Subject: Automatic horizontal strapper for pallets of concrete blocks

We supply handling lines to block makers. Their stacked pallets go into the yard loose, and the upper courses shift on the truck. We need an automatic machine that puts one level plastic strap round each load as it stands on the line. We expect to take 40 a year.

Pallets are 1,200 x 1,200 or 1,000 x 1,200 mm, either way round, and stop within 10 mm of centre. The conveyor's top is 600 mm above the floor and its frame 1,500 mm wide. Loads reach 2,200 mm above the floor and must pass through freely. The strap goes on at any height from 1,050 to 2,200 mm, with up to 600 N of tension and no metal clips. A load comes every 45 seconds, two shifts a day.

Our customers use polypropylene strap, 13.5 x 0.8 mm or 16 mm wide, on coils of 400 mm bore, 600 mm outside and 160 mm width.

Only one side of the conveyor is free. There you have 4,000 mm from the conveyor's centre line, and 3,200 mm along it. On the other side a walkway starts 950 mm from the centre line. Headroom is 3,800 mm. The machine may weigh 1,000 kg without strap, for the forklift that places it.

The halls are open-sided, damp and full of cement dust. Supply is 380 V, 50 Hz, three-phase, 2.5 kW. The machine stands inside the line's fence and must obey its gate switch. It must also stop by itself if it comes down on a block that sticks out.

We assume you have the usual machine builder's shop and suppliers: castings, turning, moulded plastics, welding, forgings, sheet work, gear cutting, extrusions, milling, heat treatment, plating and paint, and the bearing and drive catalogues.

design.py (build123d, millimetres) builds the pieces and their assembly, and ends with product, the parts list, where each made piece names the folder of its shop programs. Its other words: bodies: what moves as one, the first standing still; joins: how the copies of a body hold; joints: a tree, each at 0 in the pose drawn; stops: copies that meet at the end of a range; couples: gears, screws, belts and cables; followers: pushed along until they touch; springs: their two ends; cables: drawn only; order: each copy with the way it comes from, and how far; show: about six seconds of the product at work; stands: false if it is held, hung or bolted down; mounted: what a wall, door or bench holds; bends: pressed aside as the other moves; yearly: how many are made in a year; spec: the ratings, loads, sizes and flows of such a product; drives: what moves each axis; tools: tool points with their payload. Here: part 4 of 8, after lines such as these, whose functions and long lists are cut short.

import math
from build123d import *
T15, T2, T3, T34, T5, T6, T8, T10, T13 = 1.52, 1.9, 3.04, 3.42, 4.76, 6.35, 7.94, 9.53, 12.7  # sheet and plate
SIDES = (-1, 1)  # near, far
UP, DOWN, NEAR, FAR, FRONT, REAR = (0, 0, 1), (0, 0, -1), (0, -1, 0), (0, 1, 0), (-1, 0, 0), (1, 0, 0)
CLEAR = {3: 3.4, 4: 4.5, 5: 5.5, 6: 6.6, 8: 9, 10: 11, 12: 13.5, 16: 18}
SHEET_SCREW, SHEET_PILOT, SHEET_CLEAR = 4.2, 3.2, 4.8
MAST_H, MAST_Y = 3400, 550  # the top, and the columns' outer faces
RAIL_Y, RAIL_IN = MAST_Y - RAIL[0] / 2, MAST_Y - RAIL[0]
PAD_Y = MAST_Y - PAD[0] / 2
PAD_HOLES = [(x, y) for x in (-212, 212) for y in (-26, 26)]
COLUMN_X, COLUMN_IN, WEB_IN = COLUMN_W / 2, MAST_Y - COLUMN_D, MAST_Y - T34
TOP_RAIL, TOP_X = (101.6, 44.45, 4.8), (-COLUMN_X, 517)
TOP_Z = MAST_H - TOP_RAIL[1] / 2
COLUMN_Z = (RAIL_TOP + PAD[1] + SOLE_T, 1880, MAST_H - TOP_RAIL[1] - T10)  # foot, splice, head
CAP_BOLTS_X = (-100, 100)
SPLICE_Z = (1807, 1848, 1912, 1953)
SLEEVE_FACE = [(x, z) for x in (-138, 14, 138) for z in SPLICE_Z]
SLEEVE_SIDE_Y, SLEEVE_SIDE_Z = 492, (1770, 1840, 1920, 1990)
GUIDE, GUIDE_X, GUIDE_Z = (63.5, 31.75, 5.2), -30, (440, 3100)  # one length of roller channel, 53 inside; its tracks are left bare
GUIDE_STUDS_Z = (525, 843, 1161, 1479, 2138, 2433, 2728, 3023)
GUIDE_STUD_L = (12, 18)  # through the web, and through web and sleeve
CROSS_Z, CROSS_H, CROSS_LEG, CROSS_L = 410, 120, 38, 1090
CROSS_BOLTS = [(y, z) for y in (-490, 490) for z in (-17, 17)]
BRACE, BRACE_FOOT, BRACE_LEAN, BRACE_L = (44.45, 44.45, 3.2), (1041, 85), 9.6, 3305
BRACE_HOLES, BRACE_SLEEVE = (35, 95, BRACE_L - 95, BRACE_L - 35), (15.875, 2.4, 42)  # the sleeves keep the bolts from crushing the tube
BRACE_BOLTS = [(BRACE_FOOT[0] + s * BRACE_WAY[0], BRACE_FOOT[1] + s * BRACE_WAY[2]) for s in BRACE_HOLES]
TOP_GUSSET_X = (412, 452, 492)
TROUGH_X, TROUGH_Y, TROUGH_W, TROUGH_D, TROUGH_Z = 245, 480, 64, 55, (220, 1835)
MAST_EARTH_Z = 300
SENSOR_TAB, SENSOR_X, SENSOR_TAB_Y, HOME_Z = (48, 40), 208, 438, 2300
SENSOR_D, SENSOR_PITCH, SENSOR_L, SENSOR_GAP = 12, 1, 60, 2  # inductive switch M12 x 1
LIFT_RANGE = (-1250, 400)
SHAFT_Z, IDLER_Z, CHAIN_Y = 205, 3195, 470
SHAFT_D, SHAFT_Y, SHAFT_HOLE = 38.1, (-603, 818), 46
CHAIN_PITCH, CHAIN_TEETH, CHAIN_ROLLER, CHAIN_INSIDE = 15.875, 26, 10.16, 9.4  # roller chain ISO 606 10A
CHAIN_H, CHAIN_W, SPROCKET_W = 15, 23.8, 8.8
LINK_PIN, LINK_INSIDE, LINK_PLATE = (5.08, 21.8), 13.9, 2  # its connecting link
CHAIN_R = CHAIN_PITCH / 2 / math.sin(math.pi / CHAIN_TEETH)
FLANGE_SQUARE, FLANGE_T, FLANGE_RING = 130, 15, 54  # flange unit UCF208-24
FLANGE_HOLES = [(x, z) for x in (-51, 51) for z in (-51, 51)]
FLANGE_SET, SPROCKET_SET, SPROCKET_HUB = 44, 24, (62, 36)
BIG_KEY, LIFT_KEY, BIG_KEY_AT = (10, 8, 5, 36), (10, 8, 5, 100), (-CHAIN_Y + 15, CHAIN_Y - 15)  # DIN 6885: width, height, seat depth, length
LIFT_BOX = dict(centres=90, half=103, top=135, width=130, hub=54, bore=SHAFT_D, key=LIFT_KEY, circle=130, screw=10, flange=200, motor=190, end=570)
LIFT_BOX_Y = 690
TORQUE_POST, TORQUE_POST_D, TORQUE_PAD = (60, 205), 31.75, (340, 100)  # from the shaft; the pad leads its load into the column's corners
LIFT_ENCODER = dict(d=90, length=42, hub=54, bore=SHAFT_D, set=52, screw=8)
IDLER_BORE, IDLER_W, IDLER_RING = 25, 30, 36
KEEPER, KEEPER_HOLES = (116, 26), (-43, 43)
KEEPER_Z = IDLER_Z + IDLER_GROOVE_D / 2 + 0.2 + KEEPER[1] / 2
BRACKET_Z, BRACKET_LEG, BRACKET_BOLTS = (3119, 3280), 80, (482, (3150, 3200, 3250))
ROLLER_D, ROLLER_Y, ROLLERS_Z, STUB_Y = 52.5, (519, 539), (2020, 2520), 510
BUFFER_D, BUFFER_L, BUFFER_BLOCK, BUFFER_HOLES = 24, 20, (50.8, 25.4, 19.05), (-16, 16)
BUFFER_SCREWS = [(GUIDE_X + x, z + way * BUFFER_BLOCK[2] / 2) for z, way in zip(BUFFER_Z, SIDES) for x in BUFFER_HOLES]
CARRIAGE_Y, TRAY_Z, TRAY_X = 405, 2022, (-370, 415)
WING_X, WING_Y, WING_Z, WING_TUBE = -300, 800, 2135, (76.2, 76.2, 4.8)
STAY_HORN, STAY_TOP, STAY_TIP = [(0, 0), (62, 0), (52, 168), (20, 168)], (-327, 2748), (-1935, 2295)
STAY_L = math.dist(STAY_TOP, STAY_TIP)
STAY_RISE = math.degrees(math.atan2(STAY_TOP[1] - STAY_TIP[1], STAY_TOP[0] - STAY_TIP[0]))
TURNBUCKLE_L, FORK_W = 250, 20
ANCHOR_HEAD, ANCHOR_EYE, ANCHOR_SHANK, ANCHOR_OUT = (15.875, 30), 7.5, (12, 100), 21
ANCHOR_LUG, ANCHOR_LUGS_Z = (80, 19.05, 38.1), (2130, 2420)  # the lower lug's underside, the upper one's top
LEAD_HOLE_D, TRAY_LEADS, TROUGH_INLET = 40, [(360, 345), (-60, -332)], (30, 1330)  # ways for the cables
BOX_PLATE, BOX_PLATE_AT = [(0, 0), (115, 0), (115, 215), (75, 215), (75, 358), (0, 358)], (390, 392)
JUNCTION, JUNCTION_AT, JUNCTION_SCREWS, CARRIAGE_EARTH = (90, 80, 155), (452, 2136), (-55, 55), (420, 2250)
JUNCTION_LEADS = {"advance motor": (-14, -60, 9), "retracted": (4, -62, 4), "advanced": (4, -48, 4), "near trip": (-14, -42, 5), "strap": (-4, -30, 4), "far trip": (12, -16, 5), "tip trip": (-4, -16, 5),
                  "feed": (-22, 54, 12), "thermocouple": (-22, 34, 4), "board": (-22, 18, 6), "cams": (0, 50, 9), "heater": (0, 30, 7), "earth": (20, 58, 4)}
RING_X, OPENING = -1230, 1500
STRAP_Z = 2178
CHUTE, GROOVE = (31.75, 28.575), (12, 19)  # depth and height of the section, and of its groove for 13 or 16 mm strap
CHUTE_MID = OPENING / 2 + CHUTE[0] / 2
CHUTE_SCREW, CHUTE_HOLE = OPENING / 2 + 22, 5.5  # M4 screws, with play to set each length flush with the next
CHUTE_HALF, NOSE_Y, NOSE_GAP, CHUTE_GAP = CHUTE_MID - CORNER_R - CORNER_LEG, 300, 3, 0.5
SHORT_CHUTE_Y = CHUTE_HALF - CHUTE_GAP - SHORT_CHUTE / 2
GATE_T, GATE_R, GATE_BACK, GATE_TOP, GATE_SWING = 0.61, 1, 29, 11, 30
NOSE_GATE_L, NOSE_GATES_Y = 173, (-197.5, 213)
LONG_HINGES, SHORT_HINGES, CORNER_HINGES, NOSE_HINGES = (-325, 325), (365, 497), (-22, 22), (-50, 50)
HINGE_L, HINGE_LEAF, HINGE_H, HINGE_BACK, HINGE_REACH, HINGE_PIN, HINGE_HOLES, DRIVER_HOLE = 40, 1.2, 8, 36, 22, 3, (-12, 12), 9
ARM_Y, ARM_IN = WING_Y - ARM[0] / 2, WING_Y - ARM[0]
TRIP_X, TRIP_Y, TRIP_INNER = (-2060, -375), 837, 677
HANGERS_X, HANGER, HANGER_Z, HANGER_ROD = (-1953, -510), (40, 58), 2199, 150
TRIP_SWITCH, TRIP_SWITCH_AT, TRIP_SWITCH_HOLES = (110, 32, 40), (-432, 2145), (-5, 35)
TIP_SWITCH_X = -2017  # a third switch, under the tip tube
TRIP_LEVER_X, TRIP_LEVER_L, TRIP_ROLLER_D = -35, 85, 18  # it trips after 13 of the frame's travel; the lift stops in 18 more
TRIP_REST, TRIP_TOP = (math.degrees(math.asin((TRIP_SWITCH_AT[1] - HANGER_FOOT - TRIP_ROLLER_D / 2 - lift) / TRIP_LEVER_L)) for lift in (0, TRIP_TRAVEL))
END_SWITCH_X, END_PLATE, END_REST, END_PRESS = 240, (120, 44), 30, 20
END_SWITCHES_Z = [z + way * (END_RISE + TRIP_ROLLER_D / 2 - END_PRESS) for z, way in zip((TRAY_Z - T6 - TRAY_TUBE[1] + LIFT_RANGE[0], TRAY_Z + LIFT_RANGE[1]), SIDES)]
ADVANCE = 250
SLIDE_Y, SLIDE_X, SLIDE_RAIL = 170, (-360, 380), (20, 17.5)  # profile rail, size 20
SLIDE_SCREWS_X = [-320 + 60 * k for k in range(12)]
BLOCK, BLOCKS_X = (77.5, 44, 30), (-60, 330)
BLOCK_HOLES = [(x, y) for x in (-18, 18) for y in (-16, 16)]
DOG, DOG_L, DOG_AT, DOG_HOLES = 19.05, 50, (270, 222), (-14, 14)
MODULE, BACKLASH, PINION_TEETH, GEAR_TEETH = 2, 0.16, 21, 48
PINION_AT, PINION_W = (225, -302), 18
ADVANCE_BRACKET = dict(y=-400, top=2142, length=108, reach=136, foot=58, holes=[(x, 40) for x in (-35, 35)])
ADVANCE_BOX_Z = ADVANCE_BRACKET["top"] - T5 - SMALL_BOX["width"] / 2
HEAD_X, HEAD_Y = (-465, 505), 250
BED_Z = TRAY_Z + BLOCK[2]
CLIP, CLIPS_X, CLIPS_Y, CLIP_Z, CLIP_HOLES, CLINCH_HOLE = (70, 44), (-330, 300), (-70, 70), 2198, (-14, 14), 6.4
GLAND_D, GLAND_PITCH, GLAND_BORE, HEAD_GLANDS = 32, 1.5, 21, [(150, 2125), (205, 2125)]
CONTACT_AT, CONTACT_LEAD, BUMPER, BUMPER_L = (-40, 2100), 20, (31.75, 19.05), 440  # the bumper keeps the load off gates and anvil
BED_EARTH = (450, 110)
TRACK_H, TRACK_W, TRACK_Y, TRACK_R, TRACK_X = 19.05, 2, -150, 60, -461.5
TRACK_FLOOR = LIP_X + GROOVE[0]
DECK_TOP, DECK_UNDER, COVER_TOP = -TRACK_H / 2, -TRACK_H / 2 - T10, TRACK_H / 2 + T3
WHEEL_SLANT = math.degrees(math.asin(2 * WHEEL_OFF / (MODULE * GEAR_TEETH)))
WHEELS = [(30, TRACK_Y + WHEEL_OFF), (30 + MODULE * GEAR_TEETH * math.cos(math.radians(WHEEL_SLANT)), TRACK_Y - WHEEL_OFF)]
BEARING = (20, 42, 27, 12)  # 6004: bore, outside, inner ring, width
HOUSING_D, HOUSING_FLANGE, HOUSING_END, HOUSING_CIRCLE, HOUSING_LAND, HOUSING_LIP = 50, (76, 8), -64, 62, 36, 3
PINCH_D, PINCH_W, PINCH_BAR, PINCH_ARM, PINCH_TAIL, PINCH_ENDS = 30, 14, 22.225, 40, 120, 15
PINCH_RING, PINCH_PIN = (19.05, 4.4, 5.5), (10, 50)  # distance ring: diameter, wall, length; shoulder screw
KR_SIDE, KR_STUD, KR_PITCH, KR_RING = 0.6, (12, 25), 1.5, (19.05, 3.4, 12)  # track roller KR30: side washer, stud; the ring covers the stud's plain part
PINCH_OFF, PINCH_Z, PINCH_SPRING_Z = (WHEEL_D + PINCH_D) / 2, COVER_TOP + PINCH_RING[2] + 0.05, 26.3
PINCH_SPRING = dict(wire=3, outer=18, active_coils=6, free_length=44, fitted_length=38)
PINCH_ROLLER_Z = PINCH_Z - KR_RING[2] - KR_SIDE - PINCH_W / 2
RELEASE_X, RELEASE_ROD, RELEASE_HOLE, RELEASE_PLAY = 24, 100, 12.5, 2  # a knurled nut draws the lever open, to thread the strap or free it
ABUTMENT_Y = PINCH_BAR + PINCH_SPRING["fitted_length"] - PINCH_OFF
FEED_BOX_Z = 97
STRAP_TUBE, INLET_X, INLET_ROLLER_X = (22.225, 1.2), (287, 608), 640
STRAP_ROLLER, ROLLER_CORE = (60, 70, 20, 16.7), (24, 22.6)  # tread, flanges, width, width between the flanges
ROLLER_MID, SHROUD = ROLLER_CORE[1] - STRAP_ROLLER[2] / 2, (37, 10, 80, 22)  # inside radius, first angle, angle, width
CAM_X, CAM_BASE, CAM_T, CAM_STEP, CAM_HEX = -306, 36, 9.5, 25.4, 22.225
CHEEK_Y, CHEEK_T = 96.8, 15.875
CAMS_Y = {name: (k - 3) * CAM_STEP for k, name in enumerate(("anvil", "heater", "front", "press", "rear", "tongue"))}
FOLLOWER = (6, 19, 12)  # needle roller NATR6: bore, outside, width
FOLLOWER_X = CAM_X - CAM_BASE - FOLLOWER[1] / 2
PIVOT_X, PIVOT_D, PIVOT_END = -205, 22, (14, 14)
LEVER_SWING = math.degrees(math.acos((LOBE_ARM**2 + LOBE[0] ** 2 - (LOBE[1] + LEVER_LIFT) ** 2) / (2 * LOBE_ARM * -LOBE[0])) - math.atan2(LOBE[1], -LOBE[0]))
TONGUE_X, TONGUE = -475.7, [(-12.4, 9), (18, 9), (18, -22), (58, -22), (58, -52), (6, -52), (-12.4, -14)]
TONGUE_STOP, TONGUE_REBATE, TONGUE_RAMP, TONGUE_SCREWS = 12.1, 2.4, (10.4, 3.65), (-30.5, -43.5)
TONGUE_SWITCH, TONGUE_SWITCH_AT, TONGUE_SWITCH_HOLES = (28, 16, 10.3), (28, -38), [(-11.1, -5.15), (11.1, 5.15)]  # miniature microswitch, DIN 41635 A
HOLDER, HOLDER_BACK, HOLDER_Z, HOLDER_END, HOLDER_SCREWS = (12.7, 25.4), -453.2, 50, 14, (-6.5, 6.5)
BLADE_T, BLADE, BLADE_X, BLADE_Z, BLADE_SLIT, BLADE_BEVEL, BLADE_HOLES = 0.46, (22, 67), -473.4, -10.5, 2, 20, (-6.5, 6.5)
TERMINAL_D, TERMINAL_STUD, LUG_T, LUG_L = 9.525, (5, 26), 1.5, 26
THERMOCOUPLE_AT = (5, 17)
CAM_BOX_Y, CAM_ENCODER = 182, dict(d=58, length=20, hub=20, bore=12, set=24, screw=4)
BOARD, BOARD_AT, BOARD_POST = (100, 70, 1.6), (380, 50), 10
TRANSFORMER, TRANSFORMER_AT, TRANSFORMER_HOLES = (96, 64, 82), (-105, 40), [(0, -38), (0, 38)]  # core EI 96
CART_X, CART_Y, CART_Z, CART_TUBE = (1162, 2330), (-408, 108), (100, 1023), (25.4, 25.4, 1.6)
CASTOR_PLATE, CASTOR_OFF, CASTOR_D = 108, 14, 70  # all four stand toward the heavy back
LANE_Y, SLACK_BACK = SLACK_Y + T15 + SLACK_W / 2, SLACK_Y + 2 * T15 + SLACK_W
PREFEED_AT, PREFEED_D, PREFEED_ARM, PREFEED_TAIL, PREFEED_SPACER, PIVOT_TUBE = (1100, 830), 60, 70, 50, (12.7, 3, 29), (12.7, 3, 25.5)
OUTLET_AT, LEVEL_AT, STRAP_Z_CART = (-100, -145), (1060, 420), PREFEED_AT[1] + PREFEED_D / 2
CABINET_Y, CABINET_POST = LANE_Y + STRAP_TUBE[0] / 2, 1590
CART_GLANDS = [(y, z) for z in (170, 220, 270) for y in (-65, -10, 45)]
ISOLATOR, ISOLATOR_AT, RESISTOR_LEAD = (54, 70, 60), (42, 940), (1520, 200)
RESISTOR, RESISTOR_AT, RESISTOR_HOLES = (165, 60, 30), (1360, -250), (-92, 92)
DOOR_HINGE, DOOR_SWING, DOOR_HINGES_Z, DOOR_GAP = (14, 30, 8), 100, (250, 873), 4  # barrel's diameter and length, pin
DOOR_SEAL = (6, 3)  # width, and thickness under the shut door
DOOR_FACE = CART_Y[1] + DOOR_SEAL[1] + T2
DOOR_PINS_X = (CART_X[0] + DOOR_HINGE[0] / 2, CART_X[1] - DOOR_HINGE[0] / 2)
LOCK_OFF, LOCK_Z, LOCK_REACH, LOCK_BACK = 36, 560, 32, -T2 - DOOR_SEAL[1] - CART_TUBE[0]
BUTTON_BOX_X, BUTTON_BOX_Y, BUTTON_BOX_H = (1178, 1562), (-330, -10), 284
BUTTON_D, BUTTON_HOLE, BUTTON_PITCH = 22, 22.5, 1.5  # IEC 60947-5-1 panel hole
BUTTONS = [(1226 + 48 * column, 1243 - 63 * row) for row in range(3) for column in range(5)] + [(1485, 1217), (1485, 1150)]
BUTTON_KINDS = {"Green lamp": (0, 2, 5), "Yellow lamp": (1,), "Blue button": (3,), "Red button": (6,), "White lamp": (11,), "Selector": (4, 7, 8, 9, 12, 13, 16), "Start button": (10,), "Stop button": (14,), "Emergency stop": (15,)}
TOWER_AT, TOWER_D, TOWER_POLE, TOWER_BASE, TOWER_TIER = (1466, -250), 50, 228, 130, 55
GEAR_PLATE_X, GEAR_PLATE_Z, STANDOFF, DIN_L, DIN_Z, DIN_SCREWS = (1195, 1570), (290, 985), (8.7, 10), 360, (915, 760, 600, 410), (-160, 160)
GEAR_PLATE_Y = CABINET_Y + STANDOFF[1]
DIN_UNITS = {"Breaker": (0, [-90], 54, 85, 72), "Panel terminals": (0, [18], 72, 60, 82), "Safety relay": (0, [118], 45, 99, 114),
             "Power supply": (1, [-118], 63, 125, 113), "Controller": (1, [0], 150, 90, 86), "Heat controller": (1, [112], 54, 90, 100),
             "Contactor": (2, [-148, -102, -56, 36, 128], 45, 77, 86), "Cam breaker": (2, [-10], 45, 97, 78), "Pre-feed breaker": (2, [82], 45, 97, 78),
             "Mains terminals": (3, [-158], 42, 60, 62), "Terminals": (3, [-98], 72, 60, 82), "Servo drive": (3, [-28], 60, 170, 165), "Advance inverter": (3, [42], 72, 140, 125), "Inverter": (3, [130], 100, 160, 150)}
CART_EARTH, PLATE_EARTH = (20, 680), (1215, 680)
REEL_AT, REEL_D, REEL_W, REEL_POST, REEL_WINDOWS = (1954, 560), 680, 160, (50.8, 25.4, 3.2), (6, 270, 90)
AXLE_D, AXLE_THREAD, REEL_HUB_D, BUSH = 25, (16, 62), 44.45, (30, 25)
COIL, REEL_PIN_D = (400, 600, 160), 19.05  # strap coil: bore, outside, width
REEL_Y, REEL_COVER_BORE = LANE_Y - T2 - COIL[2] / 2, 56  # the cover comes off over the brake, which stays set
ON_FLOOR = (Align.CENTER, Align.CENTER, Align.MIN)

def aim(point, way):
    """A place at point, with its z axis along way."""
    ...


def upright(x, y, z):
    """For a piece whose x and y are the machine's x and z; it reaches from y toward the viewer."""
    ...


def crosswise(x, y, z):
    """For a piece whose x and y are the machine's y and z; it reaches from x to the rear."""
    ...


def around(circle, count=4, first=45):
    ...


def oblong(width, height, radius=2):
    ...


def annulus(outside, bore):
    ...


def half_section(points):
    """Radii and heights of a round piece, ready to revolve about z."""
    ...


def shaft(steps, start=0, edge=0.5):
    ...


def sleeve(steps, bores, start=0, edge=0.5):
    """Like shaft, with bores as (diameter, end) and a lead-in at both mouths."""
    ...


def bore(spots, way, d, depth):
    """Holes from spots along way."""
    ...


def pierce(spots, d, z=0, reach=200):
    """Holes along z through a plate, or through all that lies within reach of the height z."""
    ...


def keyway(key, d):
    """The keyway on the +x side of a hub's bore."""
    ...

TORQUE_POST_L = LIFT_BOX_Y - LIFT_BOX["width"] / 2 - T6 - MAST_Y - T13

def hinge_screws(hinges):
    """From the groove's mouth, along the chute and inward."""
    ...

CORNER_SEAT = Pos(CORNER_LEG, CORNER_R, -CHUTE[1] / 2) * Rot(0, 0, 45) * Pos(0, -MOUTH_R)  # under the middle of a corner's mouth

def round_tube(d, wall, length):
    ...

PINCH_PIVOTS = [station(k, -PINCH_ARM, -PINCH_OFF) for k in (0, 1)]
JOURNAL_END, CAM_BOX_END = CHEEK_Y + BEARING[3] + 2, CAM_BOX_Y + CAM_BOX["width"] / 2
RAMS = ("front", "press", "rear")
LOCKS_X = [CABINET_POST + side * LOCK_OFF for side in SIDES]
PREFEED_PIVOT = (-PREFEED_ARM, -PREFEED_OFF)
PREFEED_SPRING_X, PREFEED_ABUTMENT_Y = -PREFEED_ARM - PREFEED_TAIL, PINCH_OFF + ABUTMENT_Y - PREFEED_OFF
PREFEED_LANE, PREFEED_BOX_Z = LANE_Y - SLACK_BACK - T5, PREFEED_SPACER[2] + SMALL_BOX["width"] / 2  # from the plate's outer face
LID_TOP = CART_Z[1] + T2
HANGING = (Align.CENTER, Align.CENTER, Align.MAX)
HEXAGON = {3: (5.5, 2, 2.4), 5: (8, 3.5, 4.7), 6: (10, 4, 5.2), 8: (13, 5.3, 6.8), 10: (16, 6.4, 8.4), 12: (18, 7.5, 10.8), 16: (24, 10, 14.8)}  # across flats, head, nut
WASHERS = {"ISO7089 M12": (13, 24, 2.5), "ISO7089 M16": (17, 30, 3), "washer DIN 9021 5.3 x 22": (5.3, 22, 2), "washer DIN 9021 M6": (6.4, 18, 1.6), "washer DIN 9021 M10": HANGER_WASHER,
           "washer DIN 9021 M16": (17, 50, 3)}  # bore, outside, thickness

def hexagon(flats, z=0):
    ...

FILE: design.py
def make_flange_ring():
    with BuildPart() as part:
        revolve(sleeve([(FLANGE_RING, 51)], [(SHAFT_D, 51)], 2), Axis.Z)
        bore([(0, 0, FLANGE_SET)], FAR, 8, FLANGE_RING)
    return part.part


def make_encoder_hub(size):
    end = size["set"] + size["screw"]
    with BuildPart() as part:
        revolve(sleeve([(size["hub"], end)], [(size["bore"], end)], 5), Axis.Z)
        bore([(0, 0, size["set"])], FAR, size["screw"], size["hub"])
    return part.part


def make_encoder(size, box):
    """From the gearbox's face, where two screws hold its torque strap."""
    with BuildPart() as part:
        with BuildSketch():
            SlotOverall(box["circle"] + 2.6 * box["screw"], 3 * box["screw"], rotation=45)
        extrude(amount=3)
        Cylinder(size["d"] / 2, size["length"], align=ON_FLOOR)
        pierce([(0, 0)], size["hub"] + 0.2)
        bore([(0, 0, 0)], UP, box["hub"] + 0.2, 4)
        pierce(around(box["circle"], 2), CLEAR[box["screw"]])
    return part.part


def sprocket_teeth():
    seat = CHAIN_ROLLER / 2 + 0.1
    with BuildSketch() as sketch:
        Circle(CHAIN_R + 4.6)
        with PolarLocations(CHAIN_R, CHAIN_TEETH):
            Circle(seat, mode=Mode.SUBTRACT)
            Polygon((-2, -seat + 0.5), (7, -seat - 3), (7, seat + 3), (-2, seat - 0.5), align=None, mode=Mode.SUBTRACT)
    return sketch.sketch


def make_sprocket():
    with BuildPart() as part:
        extrude(sprocket_teeth(), SPROCKET_W / 2, both=True)
        Cylinder(SPROCKET_HUB[0] / 2, SPROCKET_HUB[1], align=ON_FLOOR)
        pierce([(0, 0)], SHAFT_D)
        keyway(BIG_KEY, SHAFT_D)
        bore([(0, 0, SPROCKET_SET)], FAR, 8, SPROCKET_HUB[0])
    return part.part


def make_idler():
    with BuildPart() as part:
        extrude(sprocket_teeth(), SPROCKET_W / 2, both=True)
        Cylinder(SPROCKET_HUB[0] / 2, IDLER_W - 4)
        pierce([(0, 0)], IDLER_RING + 0.1)
    return part.part


def make_idler_ring():
    with BuildPart() as part:
        extrude(annulus(IDLER_RING, IDLER_BORE), IDLER_W / 2, both=True)
    return part.part

def make_chain():
    """It runs from one anchor round both wheels to the other. It is drawn as one closed band, with the way for the teeth between its plates, and only its two sides where the anchors travel"""
    middle = (SHAFT_Z + IDLER_Z) / 2
    low, high = (z + lift + way * 90 - middle for z, lift, way in zip(ANCHOR_LUGS_Z, LIFT_RANGE, SIDES))
    with BuildPart() as part:
        for inside, outside, width, mode in ((-CHAIN_H / 2, CHAIN_H / 2, CHAIN_W, Mode.ADD), (-CHAIN_H, CHAIN_ROLLER / 2, CHAIN_INSIDE, Mode.SUBTRACT)):
            with BuildSketch():
                SlotCenterToCenter(IDLER_Z - SHAFT_Z, 2 * (CHAIN_R + outside), rotation=90)
                SlotCenterToCenter(IDLER_Z - SHAFT_Z, 2 * (CHAIN_R + inside), rotation=90, mode=Mode.SUBTRACT)
            extrude(amount=width / 2, both=True, mode=mode)
        with Locations((-CHAIN_R, (low + high) / 2, 0)):
            Box(2 * CHAIN_H, high - low, LINK_PIN[1], mode=Mode.SUBTRACT)
    return part.part


def make_link_plate():
    """From the anchor's eye; the chain's last inner link takes the other pin."""
    with BuildPart() as part:
        with BuildSketch(Plane.XY.offset(LINK_INSIDE / 2)):
            SlotCenterPoint((CHAIN_PITCH / 2, 0), (0, 0), CHAIN_H - 2)
        extrude(amount=LINK_PLATE)
        pierce([(0, 0), (CHAIN_PITCH, 0)], LINK_PIN[0])
    return part.part


def make_connecting_link():
    with BuildPart() as part:
        mirror(make_link_plate(), Plane.XY)
        with Locations((0, 0), (CHAIN_PITCH, 0)):
            Cylinder(LINK_PIN[0] / 2, LINK_PIN[1])
    return part.part


HINGE_AXIS, KNUCKLE_R = Plane((0, -HINGE_BACK, -HINGE_H / 2), x_dir=FAR, z_dir=REAR), HINGE_H / 2 - HINGE_LEAF - 0.1
HINGE_TAIL = (HINGE_H / 2 - HINGE_LEAF) / math.tan(math.radians(GATE_SWING / 2))


def hinge_half(side, tail):
    """A leaf with its knuckle, from the groove's mouth. The leaves' tails meet when the gate is open; the spring is inside the knuckle."""
    with BuildPart() as part:
        with BuildSketch(HINGE_AXIS):
            Circle(KNUCKLE_R)
            with Locations((0, side * HINGE_H / 4)):
                Rectangle(HINGE_PIN, HINGE_H / 2)
        extrude(amount=HINGE_L / 2 if side > 0 else HINGE_HOLES[1] - 0.1, both=True)
        if side > 0:
            Box(2 * HINGE_HOLES[1], 3 * HINGE_BACK, 3 * HINGE_H, mode=Mode.SUBTRACT)
        with Locations((0, -HINGE_BACK - tail, side * (HINGE_H - HINGE_LEAF) / 2 - HINGE_H / 2)):
            Box(HINGE_L, tail + HINGE_REACH, HINGE_LEAF, align=(Align.CENTER, Align.MIN, Align.CENTER))
    return part.part


def make_hinge_base():
    with BuildPart() as part:
        add(hinge_half(1, HINGE_TAIL + 1.5))
        with Locations(HINGE_AXIS):
            Cylinder(HINGE_PIN / 2, HINGE_L)
        pierce(hinge_screws([0]), CLEAR[4])
    return part.part


def make_hinge_leaf():
    with BuildPart() as part:
        add(hinge_half(-1, HINGE_TAIL))
        with Locations(HINGE_AXIS):
            Cylinder(HINGE_PIN / 2 + 0.04, HINGE_L, mode=Mode.SUBTRACT)
        pierce(hinge_screws([0]), DRIVER_HOLE)
    return part.part


def make_strap_roller():
    """From the plate's face."""
    tread, flange, width, race = STRAP_ROLLER
    with BuildPart() as part:
        revolve(sleeve([(flange, ROLLER_MID - race / 2), (tread, ROLLER_MID + race / 2), (flange, ROLLER_CORE[1])], [(ROLLER_CORE[0] + 0.1, ROLLER_CORE[1])], ROLLER_MID - width / 2, 0.4), Axis.Z)
        with Locations((0, 0, ROLLER_MID)):
            Cylinder(ROLLER_CORE[0] / 2 + 3.1, width / 2 + 0.1, mode=Mode.SUBTRACT)
    return part.part


def make_roller_core():
    with BuildPart() as part:
        Cylinder(ROLLER_CORE[0] / 2, ROLLER_CORE[1], align=ON_FLOOR)
        with Locations((0, 0, ROLLER_MID)):
            Cylinder(ROLLER_CORE[0] / 2 + 3, STRAP_ROLLER[2] / 2)
        pierce([(0, 0)], 8)
    return part.part


def door_barrel(start, first):
    """Half of a door's hinge about z, with the tooth that meets the other half's when the door is open."""
    d, length, _ = DOOR_HINGE
    with BuildPart() as part:
        with Locations((0, 0, start)):
            Cylinder(d / 2, length, align=ON_FLOOR)
        revolve(Rot(0, 0, first) * half_section([(0, 0), (d / 2, 0), (d / 2, 5), (0, 5)]), Axis.Z, 180 - DOOR_SWING / 2)
    return part.part


def make_door_pin():
    """The half that is welded to the post, which lies at -y."""
    d, length, pin = DOOR_HINGE
    with BuildPart() as part:
        add(door_barrel(-length, 0))
        Box(d, d / 2, length, align=(Align.CENTER, Align.MAX, Align.MAX))
        revolve(shaft([(pin, length + 5.1), (d - 2, length + 8)], edge=0.3), Axis.Z)
    return part.part


def make_door_barrel():
    """Its wing lies on the door, at +x."""
    d, length, pin = DOOR_HINGE
    with BuildPart() as part:
        add(door_barrel(5, 180 - DOOR_SWING / 2))
        with Locations((0, DOOR_SEAL[1] + T2 - d / 2, 5)):
            Box(2 * d, 3, length, align=Align.MIN)
        pierce([(0, 0)], pin + 0.1)
    return part.part


def make_lock_housing():
    """From the door's face."""
    with BuildPart() as part:
        revolve(sleeve([(BUTTON_D, 0), (28, 5)], [(14.1, 1), (18.1, 5)], LOCK_BACK + 0.1, 0.4), Axis.Z)
    return part.part


def make_lock_spindle():
    with BuildPart() as part:
        revolve(shaft([(14, 1.1), (18, 5)], LOCK_BACK, 0.3), Axis.Z)
        with Locations((0, 0, LOCK_BACK)):
            Box(8, 8, 3.8, align=HANGING)
        extrude(hexagon(7, 5), -3, mode=Mode.SUBTRACT)
        bore([(0, 0, LOCK_BACK - 4)], UP, 5, 13)
    return part.part


def make_lock_cam():
    """It lies along +x, behind the post."""
    with BuildPart() as part:
        with BuildSketch(Plane.XY.offset(LOCK_BACK)):
            SlotCenterPoint(((LOCK_REACH - 9) / 2, 0), (0, 0), 18)
            Rectangle(8.1, 8.1, mode=Mode.SUBTRACT)
        extrude(amount=-4)
    return part.part


def make_resistor():
    length, width, height = RESISTOR
    with BuildPart() as part:
        extrude(oblong(2 * RESISTOR_HOLES[1] + 16, width / 2, 3), 2)
        Box(length, width, height, align=ON_FLOOR)
        pierce([(x, 0) for x in RESISTOR_HOLES], CLEAR[5])
    return part.part


def make_guide_roller():
    """A combined bearing: the big roller runs between the channel's legs, the small one on its back."""
    near, far = (y - STUB_Y for y in ROLLER_Y)
    with BuildPart() as part:
        revolve(shaft([(16, 0), (30, near), (ROLLER_D, far)], -25, 1), Axis.Z)
        extrude(hexagon(32), near - 1)
        with Locations((0, 0, WEB_IN - GUIDE[2] - STUB_Y - 10.1)):
            Cylinder(10, 14, rotation=(0, 90, 0))
    return part.part


def make_buffer():
    with BuildPart() as part:
        revolve(shaft([(8, 0), (BUFFER_D, BUFFER_L)], -15, 1), Axis.Z)
    return part.part


def make_proximity_switch():
    """From its sensing face."""
    with BuildPart() as part:
        revolve(shaft([(SENSOR_D, SENSOR_L - 10), (SENSOR_D - 2, SENSOR_L)]), Axis.Z)
    return part.part


def fork(x, way):
    with Locations((x + way * 28, 0, 0)):
        Box(84, FORK_W, 22)
    with Locations((x + way * 20, 0, 0)):
        Box(76, T10 + 0.3, 30, mode=Mode.SUBTRACT)
    bore([(x, -FORK_W, 0)], FAR, 10.1, 2 * FORK_W)


def rod(x0, x1, d):
    with Locations(aim((x0, 0, 0), REAR)):
        Cylinder(d / 2, x1 - x0, align=ON_FLOOR)


def make_turnbuckle():
    with BuildPart() as part:
        rod(65, TURNBUCKLE_L, 16)
        fork(0, 1)
        bore([(TURNBUCKLE_L, 0, 0)], FRONT, 10, 60)
    return part.part


def make_stay():
    """Coated wire rope with a threaded and a forked terminal; from the turnbuckle's pin."""
    with BuildPart() as part:
        rod(TURNBUCKLE_L - 35, TURNBUCKLE_L + 25, 10)
        rod(TURNBUCKLE_L + 25, TURNBUCKLE_L + 70, 14)
        rod(TURNBUCKLE_L + 70, STAY_L - 110, 9)
        rod(STAY_L - 110, STAY_L - 65, 14)
        fork(STAY_L, -1)
    return part.part


def make_trip_switch():
    length, depth, height = TRIP_SWITCH
    with BuildPart() as part:
        extrude(oblong(length, height, 4), depth)
        pierce([(x, 0) for x in TRIP_SWITCH_HOLES], CLEAR[5])
        bore([(x, 0, depth) for x in TRIP_SWITCH_HOLES], DOWN, 10, 12)
        bore([(TRIP_LEVER_X, 0, depth)], DOWN, 8.1, 20.1)
        with Locations((TRIP_LEVER_X, 0, depth - 15)):
            Cylinder(7.1, 4.2, mode=Mode.SUBTRACT)
    return part.part


def make_trip_lever():
    """From its shaft, on the switch's face; it lies along +x."""
    with BuildPart() as part:
        revolve(shaft([(8, -17), (14, -13), (8, 1)], -20, 0.2), Axis.Z)
        with BuildSketch(Plane.XY.offset(1)):
            SlotCenterPoint((TRIP_LEVER_L / 2, 0), (0, 0), 12)
        extrude(amount=3)
        with Locations((TRIP_LEVER_L, 0, 4)):
            Cylinder(TRIP_ROLLER_D / 2, 7, align=ON_FLOOR)
    return part.part


def make_junction_box():
    """From the middle of its back, which has the cable's inlet and two threads; each lead leaves by a membrane entry in its side."""
    width, depth, height = JUNCTION
    with BuildPart() as part:
        extrude(oblong(width, height, 6), depth)
        with Locations((0, 0, 10)):
            Box(width - 8, height - 8, depth - 14, align=ON_FLOOR, mode=Mode.SUBTRACT)
        bore([(0, z, 0) for z in JUNCTION_SCREWS], UP, 6, 10)
        bore([(0, 0, 0)], UP, LEAD_HOLE_D, 10)
        for y, z, d in JUNCTION_LEADS.values():
            bore([(-width / 2, z, depth / 2 - y)], REAR, d + 0.5, 6)
    return part.part


def slide_section(gap):
    width, height = SLIDE_RAIL
    half = [(width / 2 + gap, 0), (width / 2 + gap, 6), (width / 2 - 2.5 + gap, 8.5), (width / 2 - 2.5 + gap, 11.5 - gap), (width / 2 + gap, 14 - gap), (width / 2 + gap, height + gap)]
    with BuildSketch(Plane.YZ) as sketch:
        Polygon(*half, *[(-y, z) for y, z in half[::-1]], align=None)
    return sketch.sketch


def make_slide_rail():
    with BuildPart() as part:
        extrude(slide_section(0), SLIDE_X[1] - SLIDE_X[0])
        bore([(x - SLIDE_X[0], 0, 0) for x in SLIDE_SCREWS_X], UP, 6, 11)
    return part.part


def make_slide_block():
    length, width, top = BLOCK
    with BuildPart() as part:
        with Locations((0, 0, top)):
            Box(length, width, top - 4.6, align=HANGING)
        extrude(slide_section(0.04), length, both=True, mode=Mode.SUBTRACT)
        bore([(x, y, top) for x, y in BLOCK_HOLES], DOWN, 5, 7.5)
    return part.part


def make_pinch_stud():
    """From the roller's middle."""
    face = PINCH_W / 2 + KR_SIDE
    with BuildPart() as part:
        revolve(shaft([(23, -PINCH_W / 2 - 0.1), (16, PINCH_W / 2 + 0.1), (23, face), (KR_STUD[0], face + KR_STUD[1])], -face, 0.15), Axis.Z)
    return part.part


def make_pinch_roller():
    with BuildPart() as part:
        extrude(annulus(PINCH_D, 16.1), PINCH_W / 2, both=True)
    return part.part


def make_shoulder_screw():
    d, length = PINCH_PIN
    with BuildPart() as part:
        revolve(shaft([(8, 0), (d - 0.03, length), (16, length + 7)], -13, 0.2), Axis.Z)
        extrude(hexagon(5, length + 7), -4, mode=Mode.SUBTRACT)
    return part.part


def make_contact_switch():
    """From the face of its body; the sprung plunger meets the load before the bumper does, and the head brakes within that lead."""
    with BuildPart() as part:
        Box(26, 36, 50, align=HANGING)
        revolve(shaft([(12, 14), (9, T15 + BUMPER[0] + CONTACT_LEAD)]), Axis.Z)
    return part.part


def make_tongue_switch():
    """From the middle of its side on the tongue; its wire lever stands in the rebate, before the wall."""
    length, height, depth = TONGUE_SWITCH
    y, floor = TONGUE_STOP - 1.5 - TONGUE_SWITCH_AT[0], TONGUE_REBATE / 2
    with BuildPart() as part:
        with BuildLine() as wire:
            FilletPolyline((1 - length / 2, height / 2 - 3, -3), (y, height / 2 - 3, -3), (y, height / 2 + 6, -3), (y, height / 2 + 12, floor), (y, 6 - TONGUE_SWITCH_AT[1], floor), radius=1.5)
        with BuildSketch(Plane(wire.line @ 0, z_dir=wire.line % 0)):
            Circle(0.5)
        sweep(path=wire.wire())
        extrude(oblong(length, height), -depth)
        pierce(TONGUE_SWITCH_HOLES, 3.1)
    return part.part


def make_cable_lug():
    with BuildPart() as part:
        with BuildSketch():
            SlotCenterPoint((0, LUG_L / 4), (0, 0), 10)
        extrude(amount=LUG_T)
        with Locations(aim((0, LUG_L / 2, LUG_T / 2), FAR)):
            Cylinder(3.5, LUG_L / 2, align=ON_FLOOR)
        pierce([(0, 0)], 5.3)
    return part.part


def make_thermocouple():
    with BuildPart() as part:
        Box(6, 8, 0.3, align=ON_FLOOR)
        Box(2, 8, 2, align=ON_FLOOR)
    return part.part


def make_board_post():
    with BuildPart() as part:
        extrude(hexagon(5.5), BOARD_POST)
        Cylinder(1.5, 6, align=HANGING)
        bore([(0, 0, BOARD_POST)], DOWN, 3, 7)
    return part.part


def make_transformer():
    length, width, height = TRANSFORMER
    with BuildPart() as part:
        extrude(oblong(length - 20, width + 28, 3), 2)
        Box(length, width - 24, height, align=ON_FLOOR)
        with Locations((0, 0, height / 2)):
            Box(length - 22, width, height - 24)
        pierce(TRANSFORMER_HOLES, CLEAR[5])
    return part.part


def make_castor():
    drop, trail = CART_Z[0] - T6, 24
    with BuildPart() as part:
        revolve(shaft([(52, 0), (12, 20)], -12, 1), Axis.Z)
        with BuildSketch(Plane.XZ):
            Polygon((-20, -12), (24, -12), (trail + 12, CASTOR_D / 2 - drop - 8), (trail - 10, CASTOR_D / 2 - drop - 8), align=None)
        extrude(amount=17, both=True)
        with Locations((trail, 0, CASTOR_D / 2 - drop)):
            Cylinder(CASTOR_D / 2, 26, rotation=(90, 0, 0))
    return part.part


def make_button(head, height):
    """A panel device of 22 mm, from the panel's face."""
    with BuildPart() as part:
        revolve(shaft([(BUTTON_D - 3, -14), (BUTTON_D, 0), (30, 5), (head, height)], -45, 1.5), Axis.Z)
    return part.part


def make_selector():
    with BuildPart() as part:
        add(make_button(24, 9))
        Box(7, 24, 22, align=ON_FLOOR)
    return part.part


def make_isolator():
    """From the panel's inner face; its neck has the 22 mm panel thread."""
    with BuildPart() as part:
        Box(*ISOLATOR, align=HANGING)
        Cylinder(BUTTON_D / 2, 12, align=ON_FLOOR)
    return part.part


def make_isolator_handle():
    with BuildPart() as part:
        Cylinder(32, 16, align=ON_FLOOR)
        Box(12, 56, 34, align=ON_FLOOR)
        bore([(0, 0, 0)], UP, BUTTON_D, 12)
    return part.part


def make_grommet():
    with BuildPart() as part:
        revolve(sleeve([(LEAD_HOLE_D + 0.8, 0), (LEAD_HOLE_D + 5, 2)], [(LEAD_HOLE_D - 5, 2)], -8), Axis.Z)
    return part.part


def make_tower_pole():
    with BuildPart() as part:
        revolve(shaft([(BUTTON_D, 0), (40, 10), (20, TOWER_POLE), (TOWER_D, TOWER_POLE + TOWER_BASE)], -14, 1.5), Axis.Z)
    return part.part


def make_tower_tier():
    with BuildPart() as part:
        revolve(shaft([(TOWER_D, TOWER_TIER)], edge=2), Axis.Z)
    return part.part


def din_section():
    """Top-hat rail 35 x 7.5, EN 60715."""
    half = [(13.5, 0), (13.5, 6.5), (17.5, 6.5), (17.5, 7.5), (12.5, 7.5), (12.5, 1)]
    with BuildSketch(Plane.YZ) as sketch:
        Polygon(*half, *[(-y, z) for y, z in half[::-1]], align=None)
    return sketch.sketch


def make_din_rail():
    with BuildPart() as part:
        extrude(din_section(), DIN_L / 2, both=True)
        pierce([(x, 0) for x in DIN_SCREWS], SHEET_CLEAR)
    return part.part


def make_din_unit(name):
    """From the rail's back; its terminals lie on the two shoulders."""
    width, height, depth = DIN_UNITS[name][2:]
    with BuildPart() as part:
        with Locations((0, 0, 2)):
            Box(width, height, depth - 18, align=ON_FLOOR)
            Box(width, height - 36, depth, align=ON_FLOOR)
        Box(width, 35, 7.5, align=ON_FLOOR, mode=Mode.SUBTRACT)
    return part.part


def make_bush():
    return round_tube(BUSH[0], (BUSH[0] - AXLE_D) / 2, BUSH[1])


def make_coil():
    return round_tube(COIL[1], (COIL[1] - COIL[0]) / 2, COIL[2])


# ---------------------------------------------------------------- places that several lines share
def outward(side):
    return (0, side, 0)


def level(side, x, y, z, t=0):
    """For a level piece, t thick, whose +y points outward: on the near side it lies upside down."""
    return Location((x, y, z)) if side > 0 else aim((x, -y, z + t), DOWN)


def turned(x, y, z, angle):
    return Location((x, y, z), (0, 0, angle))


def on(places, offset):
    return [place * offset for place in places]


def set_screw(r, length, z):
    return aim((0, r + length, z), FAR)


def copies(piece, places):
    return [place * piece for place in places]


CROSS_SHAFT = aim((0, 0, SHAFT_Z), FAR)
SPROCKETS = [aim((0, side * CHAIN_Y, SHAFT_Z), outward(-side)) for side in SIDES]
FLANGE_UNITS = [aim((0, side * MAST_Y, SHAFT_Z), outward(side)) for side in SIDES]
IDLERS = [aim((0, side * CHAIN_Y, IDLER_Z), FAR) for side in SIDES]
LIFT_DRIVE = upright(0, LIFT_BOX_Y, SHAFT_Z)
ENCODER = aim((0, LIFT_BOX_Y + LIFT_BOX["width"] / 2, SHAFT_Z), FAR)
STAYS = [Location((STAY_TIP[0], side * ARM_Y, STAY_TIP[1]), (0, -STAY_RISE, 0)) for side in SIDES]
RING_SIDES = [turned(RING_X, 0, STRAP_Z, angle) for angle in (0, 180, -90, 90)]  # near, far, tip, head
UNDER_MOUTH = Pos(0, -OPENING / 2, -CHUTE[1] / 2)
NOSE_SEATS = [RING_SIDES[3] * Pos(y, -OPENING / 2, DECK_UNDER) for y in NOSE_GATES_Y]
CORNERS = on(RING_SIDES, Pos(CHUTE_HALF, -CHUTE_MID))
# Each gate: the body that carries it, its seat, its hinges, its sheets, and the piece that its lip shuts on.
GATES = {
    **{f"{name} gate": ("carriage", RING_SIDES[k] * UNDER_MOUTH, LONG_HINGES, f"Long gate {k + 1}", f"Long chute-{k + 1}") for k, name in enumerate(("near", "far", "tip"))},
    "exit gate": ("carriage", RING_SIDES[3] * UNDER_MOUTH, SHORT_HINGES, "Exit gate", "Short chute-1"),
    "entry gate": ("carriage", RING_SIDES[3] * UNDER_MOUTH, [-s for s in SHORT_HINGES], "Entry gate", "Entry chute-1"),
    **{f"corner gate {k + 1}": ("carriage", place * CORNER_SEAT, CORNER_HINGES, f"Corner gate {k + 1}, Corner lip {k + 1}", f"Chute corner-{k + 1}") for k, place in enumerate(CORNERS)},
    **{f"nose gate {k + 1}": ("head", NOSE_SEATS[k], NOSE_HINGES, f"Nose gate {k + 1}", shuts_on) for k, shuts_on in enumerate(("Deck-1", "Exit deck-1"))},
}
GATE_HINGES = [seat * Pos(s, 0) for _, seat, hinges, *_ in GATES.values() for s in hinges]
ANCHORS = [aim((-CHAIN_R, side * CHAIN_Y, z + way * ANCHOR_OUT), (0, 0, way)) for side in SIDES for z, way in zip(ANCHOR_LUGS_Z, SIDES)]
LINKS = on(ANCHORS, Location(Plane((0, 0, ANCHOR_HEAD[1] - ANCHOR_EYE), x_dir=UP, z_dir=FAR)))
END_SWITCHES = [aim((END_SWITCH_X, SENSOR_TAB_Y, z), NEAR) for z in END_SWITCHES_Z]
END_LEVERS = [place * Pos(TRIP_LEVER_X, 0, TRIP_SWITCH[1]) * Rot(0, 0, -way * END_REST) for place, way in zip(END_SWITCHES, SIDES)]
HANGERS = [level(side, x, WING_Y, HANGER_Z, T6) for side in SIDES for x in HANGERS_X]
HANGER_RODS = [(x, side * TRIP_Y) for side in SIDES for x in HANGERS_X]
TRIP_SWITCHES = [*[aim((TRIP_SWITCH_AT[0], side * (WING_Y + T3), TRIP_SWITCH_AT[1]), outward(side)) for side in SIDES], aim((TIP_SWITCH_X, 0, TRIP_SWITCH_AT[1]), FRONT)]
TRIP_LEVERS = [place * Pos(TRIP_LEVER_X, 0, TRIP_SWITCH[1]) * Rot(0, 0, -place.y_axis.direction.Z * TRIP_REST) for place in TRIP_SWITCHES]
STRAP_SWITCH = aim((TRACK_FLOOR, -SHORT_CHUTE_Y, STRAP_Z), REAR)
BRACES = [Location((BRACE_FOOT[0], side * (MAST_Y - BRACE[0] / 2), BRACE_FOOT[1]), (0, -90 - BRACE_LEAN, 0)) * Rot(90 + 90 * side, 0, 0) for side in SIDES]
# Earth bolts of cart, mast, carriage, head and gear plate: the place under the head, and the thickness that each goes through.
EARTHS = [(aim((CABINET_POST + T2 / 2, *CART_EARTH), REAR), T2), (aim((TROUGH_X, TROUGH_Y, MAST_EARTH_Z), FRONT), T3),
          (aim((CARRIAGE_EARTH[0], BOX_PLATE_AT[1] + T5, CARRIAGE_EARTH[1]), FAR), T5), (aim((*BED_EARTH, BED_Z), DOWN), T10), (aim((PLATE_EARTH[0], GEAR_PLATE_Y, PLATE_EARTH[1]), NEAR), T2)]
ADVANCE_DRIVE = turned(*PINION_AT, ADVANCE_BOX_Z, 180)
PINION = turned(*PINION_AT, 0, 90)
FEED_DRIVE = Location((*WHEELS[0], STRAP_Z + FEED_BOX_Z))
SPINDLES = [turned(*WHEELS[0], STRAP_Z, -WHEEL_SLANT), turned(*WHEELS[1], STRAP_Z, 180 - WHEEL_SLANT + 180 / GEAR_TEETH)]
SPINDLE_BEARINGS = [Location((*wheel, STRAP_Z + z)) for wheel in WHEELS for z in (DECK_UNDER - BEARING[3], HOUSING_END)]
PINCHES = [turned(*PINCH_PIVOTS[k], STRAP_Z, 180 * k) for k in (0, 1)]
PREFEED = aim((PREFEED_AT[0], SLACK_BACK + T5, PREFEED_AT[1]), FAR)
PREFEED_DRIVE, PREFEED_PINCH = PREFEED * Pos(0, 0, PREFEED_BOX_Z) * Rot(0, 0, 90), PREFEED * Pos(*PREFEED_PIVOT)
PREFEED_LEVER_Z = WASHERS["ISO7089 M12"][2]
NIPS = on(PINCHES, Pos(PINCH_ARM, 0, PINCH_ROLLER_Z)) + [PREFEED_PINCH * Pos(PREFEED_ARM, 0, PREFEED_LEVER_Z + PINCH_ROLLER_Z - PINCH_Z)]
ABUTMENTS = on(PINCHES, Pos(-PINCH_TAIL, PINCH_OFF + ABUTMENT_Y, COVER_TOP + PINCH_BAR / 2)) + [PREFEED * Pos(PREFEED_SPRING_X, PREFEED_ABUTMENT_Y, PINCH_BAR / 2)]
ABUTMENT_BACKS = on(ABUTMENTS, aim((0, PINCH_BAR / 2, PINCH_SPRING_Z - COVER_TOP - PINCH_BAR / 2), FAR))
PINCH_SPRINGS = on(ABUTMENT_BACKS, Pos(0, 0, -PINCH_BAR - PINCH_SPRING["fitted_length"]))
RELEASES = on(PINCH_SPRINGS[:2], Pos(RELEASE_X, 0, 0))
RELEASE_SEAT = PINCH_SPRING["fitted_length"] + PINCH_BAR + RELEASE_PLAY
INLET = aim((INLET_ROLLER_X, TRACK_Y + ROLLER_MID, STRAP_Z - STRAP_ROLLER[0] / 2), NEAR)
STRAP_ROLLERS = [INLET, PREFEED * aim((*OUTLET_AT, -T5), DOWN)]
LEVEL_SWITCH = aim((LEVEL_AT[0], SLACK_BACK - T15, LEVEL_AT[1]), FAR)
CAMSHAFT = aim((CAM_X, 0, STRAP_Z), FAR)
CAM_DRIVE = upright(CAM_X, CAM_BOX_Y, STRAP_Z)
CAM_BEARINGS = [aim((CAM_X, side * CHEEK_Y, STRAP_Z), outward(side)) for side in SIDES]
CAM_END = aim((CAM_X, CAM_BOX_END, STRAP_Z), FAR)
RAM_LINES = [aim((0, CAMS_Y[ram], STRAP_Z), REAR) for ram in RAMS]
FOLLOWER_RINGS = [aim((FOLLOWER_X, CAMS_Y[ram] - FOLLOWER[2] / 2, STRAP_Z), FAR) for ram in RAMS]
TONGUE_FACE = crosswise(TONGUE_X, 0, STRAP_Z)
RAISED = Location((PIVOT_X, 0, STRAP_Z), (0, LEVER_SWING, 0)) * Pos(-PIVOT_X, 0, -STRAP_Z)
HOLDER_FACE = RAISED * crosswise(HOLDER_BACK, 0, STRAP_Z + HOLDER_Z)
TERMINALS = [HOLDER_FACE * Pos(y, 0, 0) for y in BLADE_HOLES]
LUGS = on(TERMINALS, Pos(0, 0, HEXAGON[5][2]))
THERMOCOUPLE = RAISED * crosswise(BLADE_X + BLADE_T, THERMOCOUPLE_AT[0], STRAP_Z + THERMOCOUPLE_AT[1])
CLIPS = [aim((x, side * (HEAD_Y + T15), CLIP_Z), outward(side)) for x in CLIPS_X for side in SIDES] + [aim((HEAD_X[1] + T15, y, CLIP_Z), REAR) for y in CLIPS_Y]
CLIP_FEET, CLIP_HEADS = ([Pos(0, 0, z) * place for place in CLIPS] for z in CLIP_HOLES)
SWITCH_NUTS = [
    aim((SENSOR_X, SENSOR_TAB_Y + T6, HOME_Z), FAR),
    *[aim((x, DOG_AT[1], TRAY_Z - T6), DOWN) for x in (DOG_AT[0], DOG_AT[0] - ADVANCE)],
    STRAP_SWITCH * Pos(0, 0, CHUTE[0] - GROOVE[0]),
    LEVEL_SWITCH * Pos(0, 0, T15 + T6),
]

GLANDS = [*[aim((HEAD_X[1] + T15, y, z), REAR) for y, z in HEAD_GLANDS], *[aim((CART_X[0] - T15, y, z), FRONT) for y, z in CART_GLANDS]]
RESISTOR_GLAND = aim((RESISTOR_LEAD[0], CABINET_Y, RESISTOR_LEAD[1]), NEAR)
MAIN_SWITCH = aim((CART_X[0], *ISOLATOR_AT), FRONT)
DOOR_HINGES = [Location((x, CART_Y[1] + DOOR_HINGE[0] / 2, z), (0, 180 * k, 0)) for k, x in enumerate(DOOR_PINS_X) for z in DOOR_HINGES_Z]
LOCKS = [aim((x, DOOR_FACE, LOCK_Z), FAR) * Rot(0, 0, 180 * k) for k, x in enumerate(LOCKS_X)]
GROMMETS = [
    aim((TROUGH_X + TROUGH_INLET[0], TROUGH_Y + TROUGH_W / 2, TROUGH_INLET[1]), FAR),
    aim((JUNCTION_AT[0], BOX_PLATE_AT[1] + T5, JUNCTION_AT[1]), FAR),
    *[Location((x, y, TRAY_Z)) for x, y in TRAY_LEADS],
]
BEHIND_SHEET, BEHIND_DOOR = aim((0, 0, -T15), DOWN), aim((0, 0, -T2), DOWN)
CART_MIDS = [(a + CART_TUBE[0] / 2, b - CART_TUBE[0] / 2) for a, b in (CART_X, CART_Y, CART_Z)]  # the frame tubes' middle lines
CASTOR_PLATES = [turned(CART_X[i] - SIDES[i] * CASTOR_PLATE / 2, CART_Y[j] - SIDES[j] * CASTOR_PLATE / 2, CART_Z[0] - T6, 90 * i) for i, j in ((0, 0), (1, 0), (1, 1), (0, 1))]
PANEL_DEVICES = [aim((x, BUTTON_BOX_Y[0], z), NEAR) for x, z in BUTTONS]
TOWER = Location((*TOWER_AT, LID_TOP + BUTTON_BOX_H))
TIERS = [TOWER * Pos(0, 0, TOWER_POLE + TOWER_BASE + k * TOWER_TIER) for k in range(4)]
DIN_RAILS = [aim((sum(GEAR_PLATE_X) / 2, GEAR_PLATE_Y + T2, z), FAR) for z in DIN_Z]
REEL = aim((REEL_AT[0], REEL_Y, REEL_AT[1]), FAR)
RESISTOR_BOLTS = [(RESISTOR_AT[0] + x, RESISTOR_AT[1]) for x in RESISTOR_HOLES]


def din_places(name):
    rail, along = DIN_UNITS[name][:2]
    return [DIN_RAILS[rail] * Pos(x, 0, 0) for x in along]


def din_units(name):
    return copies(make_din_unit(name), din_places(name))


def devices(kind):
    return [PANEL_DEVICES[k] for k in BUTTON_KINDS[kind]]


def through_flanges(spots, out):
    """On both flanges of both columns, at (y, z): bolts on a plate that lies outside, or nuts inside."""
    return [aim((way * (COLUMN_X + (T5 if out else -T34)), side * y, z), (way if out else -way, 0, 0)) for side in SIDES for way in SIDES for y, z in spots]


def facing(spots, y, out=True):
    """On both sides of the machine, at (x, z) and the distance y from the centre line."""
    return [aim((x, side * y, z), outward(side if out else -side)) for side in SIDES for x, z in spots]


def plumb(spots, z, way=UP):
    return [aim((x, y, z), way) for x, y in spots]


def box_screws(place, box, z, way):
    return [place * aim((x, y, way[2] * (box["width"] / 2 + z)), way) for x, y in around(box["circle"])]


def under_ring(sides, holes):
    return [place * aim((s, -CHUTE_SCREW, -CHUTE[1] / 2), DOWN) for place in sides for s in holes]


def behind_pre_feed(spots):
    return [PREFEED * aim((x, y, -T5), DOWN) for x, y in spots]


SLEEVE_SIDES = [(SLEEVE_SIDE_Y, z) for z in SLEEVE_SIDE_Z]
BRACKET_SIDES = [(BRACKET_BOLTS[0], z) for z in BRACKET_BOLTS[1]]
PAD_BOLTS = [(x, side * PAD_Y + y) for side in SIDES for x, y in PAD_HOLES]
FLANGE_BOLTS = [(x, SHAFT_Z + z) for x, z in FLANGE_HOLES]
ADVANCE_FEET = [(PINION_AT[0] + x, ADVANCE_BRACKET["y"] + y) for x, y in ADVANCE_BRACKET["holes"]]
CASTORS = [Location((place * Pos(CASTOR_OFF, CASTOR_OFF)).position) for place in CASTOR_PLATES]
SHEET_SCREWS = f"TAPPING {SHEET_SCREW}x9.5"

# Each fastener: its standard, and its places, with z toward the side that it comes from.
FASTENERS = {
    "Sole washer": ("ISO7089 M16", plumb(PAD_BOLTS, COLUMN_Z[0])),
    "Sole bolt": ("ISO4017 M16x30", plumb(PAD_BOLTS, COLUMN_Z[0] + 3)),
    "Guide stud": (f"ROD M8x{GUIDE_STUD_L[0]}", facing([(GUIDE_X, z) for z in GUIDE_STUDS_Z], WEB_IN + GUIDE_STUD_L[0])),
    "Splice stud": (f"ROD M8x{GUIDE_STUD_L[1]}", facing([(GUIDE_X, z) for z in SPLICE_Z], WEB_IN + GUIDE_STUD_L[1])),
    "Buffer screw": ("ISO10642 M6x20", facing(BUFFER_SCREWS, WEB_IN)),
    "Guide nut": ("ISO4032 M8", facing([(GUIDE_X, z) for z in GUIDE_STUDS_Z], MAST_Y) + facing([(GUIDE_X, z) for z in SPLICE_Z], MAST_Y + T5)),
    "Splice bolt": ("ISO4017 M10x20", facing(SLEEVE_FACE, MAST_Y + T5) + through_flanges(SLEEVE_SIDES, True)),
    "Splice nut": ("ISO4032 M10", facing(SLEEVE_FACE, WEB_IN, False) + through_flanges(SLEEVE_SIDES, False)),
    "Bracket bolt": ("ISO4017 M10x20", through_flanges(BRACKET_SIDES, True)),
    "Bracket nut": ("ISO4032 M10", through_flanges(BRACKET_SIDES, False)),
    "Keeper bolt": ("ISO4017 M8x20", facing([(x, KEEPER_Z) for x in KEEPER_HOLES], MAST_Y + T6)),
    "Keeper nut": ("ISO4032 M8", facing([(x, KEEPER_Z) for x in KEEPER_HOLES], WEB_IN, False)),
    "Cross bolt": ("ISO4017 M10x20", [aim((COLUMN_X + T5, y, CROSS_Z + z), REAR) for y, z in CROSS_BOLTS]),
    "Cross nut": ("ISO4032 M10", [aim((COLUMN_X - T34, y, CROSS_Z + z), FRONT) for y, z in CROSS_BOLTS]),
    "Cap bolt": ("ISO4762 M10x16", plumb([(x, side * RAIL_Y) for side in SIDES for x in CAP_BOLTS_X], MAST_H - TOP_RAIL[1] + TOP_RAIL[2])),
    "Gusset bolt": ("ISO4017 M8x20", facing([(x, TOP_Z) for x in TOP_GUSSET_X], MAST_Y + T6)),
    "Gusset nut": ("ISO4032 M8", facing([(x, TOP_Z) for x in TOP_GUSSET_X], MAST_Y - TOP_RAIL[2], False)),
    "Brace bolt": ("ISO4017 M10x65", facing(BRACE_BOLTS, MAST_Y + T6)),
    "Brace nut": ("ISO4032 M10", facing(BRACE_BOLTS, MAST_Y - BRACE[2] - BRACE_SLEEVE[2], False)),
    "Flange washer": ("ISO7089 M12", facing(FLANGE_BOLTS, MAST_Y + FLANGE_T)),
    "Flange bolt": ("ISO4017 M12x45", facing(FLANGE_BOLTS, MAST_Y + FLANGE_T + 2.5)),
    "Flange nut": ("ISO4032 M12", facing(FLANGE_BOLTS, WEB_IN - T10, False)),
    "Sprocket set screw": ("ISO4026 M8x12", on(SPROCKETS, set_screw(SHAFT_D / 2, 12, SPROCKET_SET))),
    "Ring set screw": ("ISO4026 M8x8", on(FLANGE_UNITS, set_screw(SHAFT_D / 2, 8, FLANGE_SET)) + [ENCODER * set_screw(SHAFT_D / 2, 8, LIFT_ENCODER["set"])]),
    "Torque arm bolt": ("ISO4017 M10x20", box_screws(LIFT_DRIVE, LIFT_BOX, T6, UP)),
    "Torque post bolt": ("ISO4017 M12x30", [aim((TORQUE_POST[0], MAST_Y + T13 + TORQUE_POST_L + T6, SHAFT_Z + TORQUE_POST[1]), FAR)]),
    "Encoder bolt": ("ISO4017 M10x16", [ENCODER * Pos(x, y, 3) for x, y in around(LIFT_BOX["circle"], 2)]),
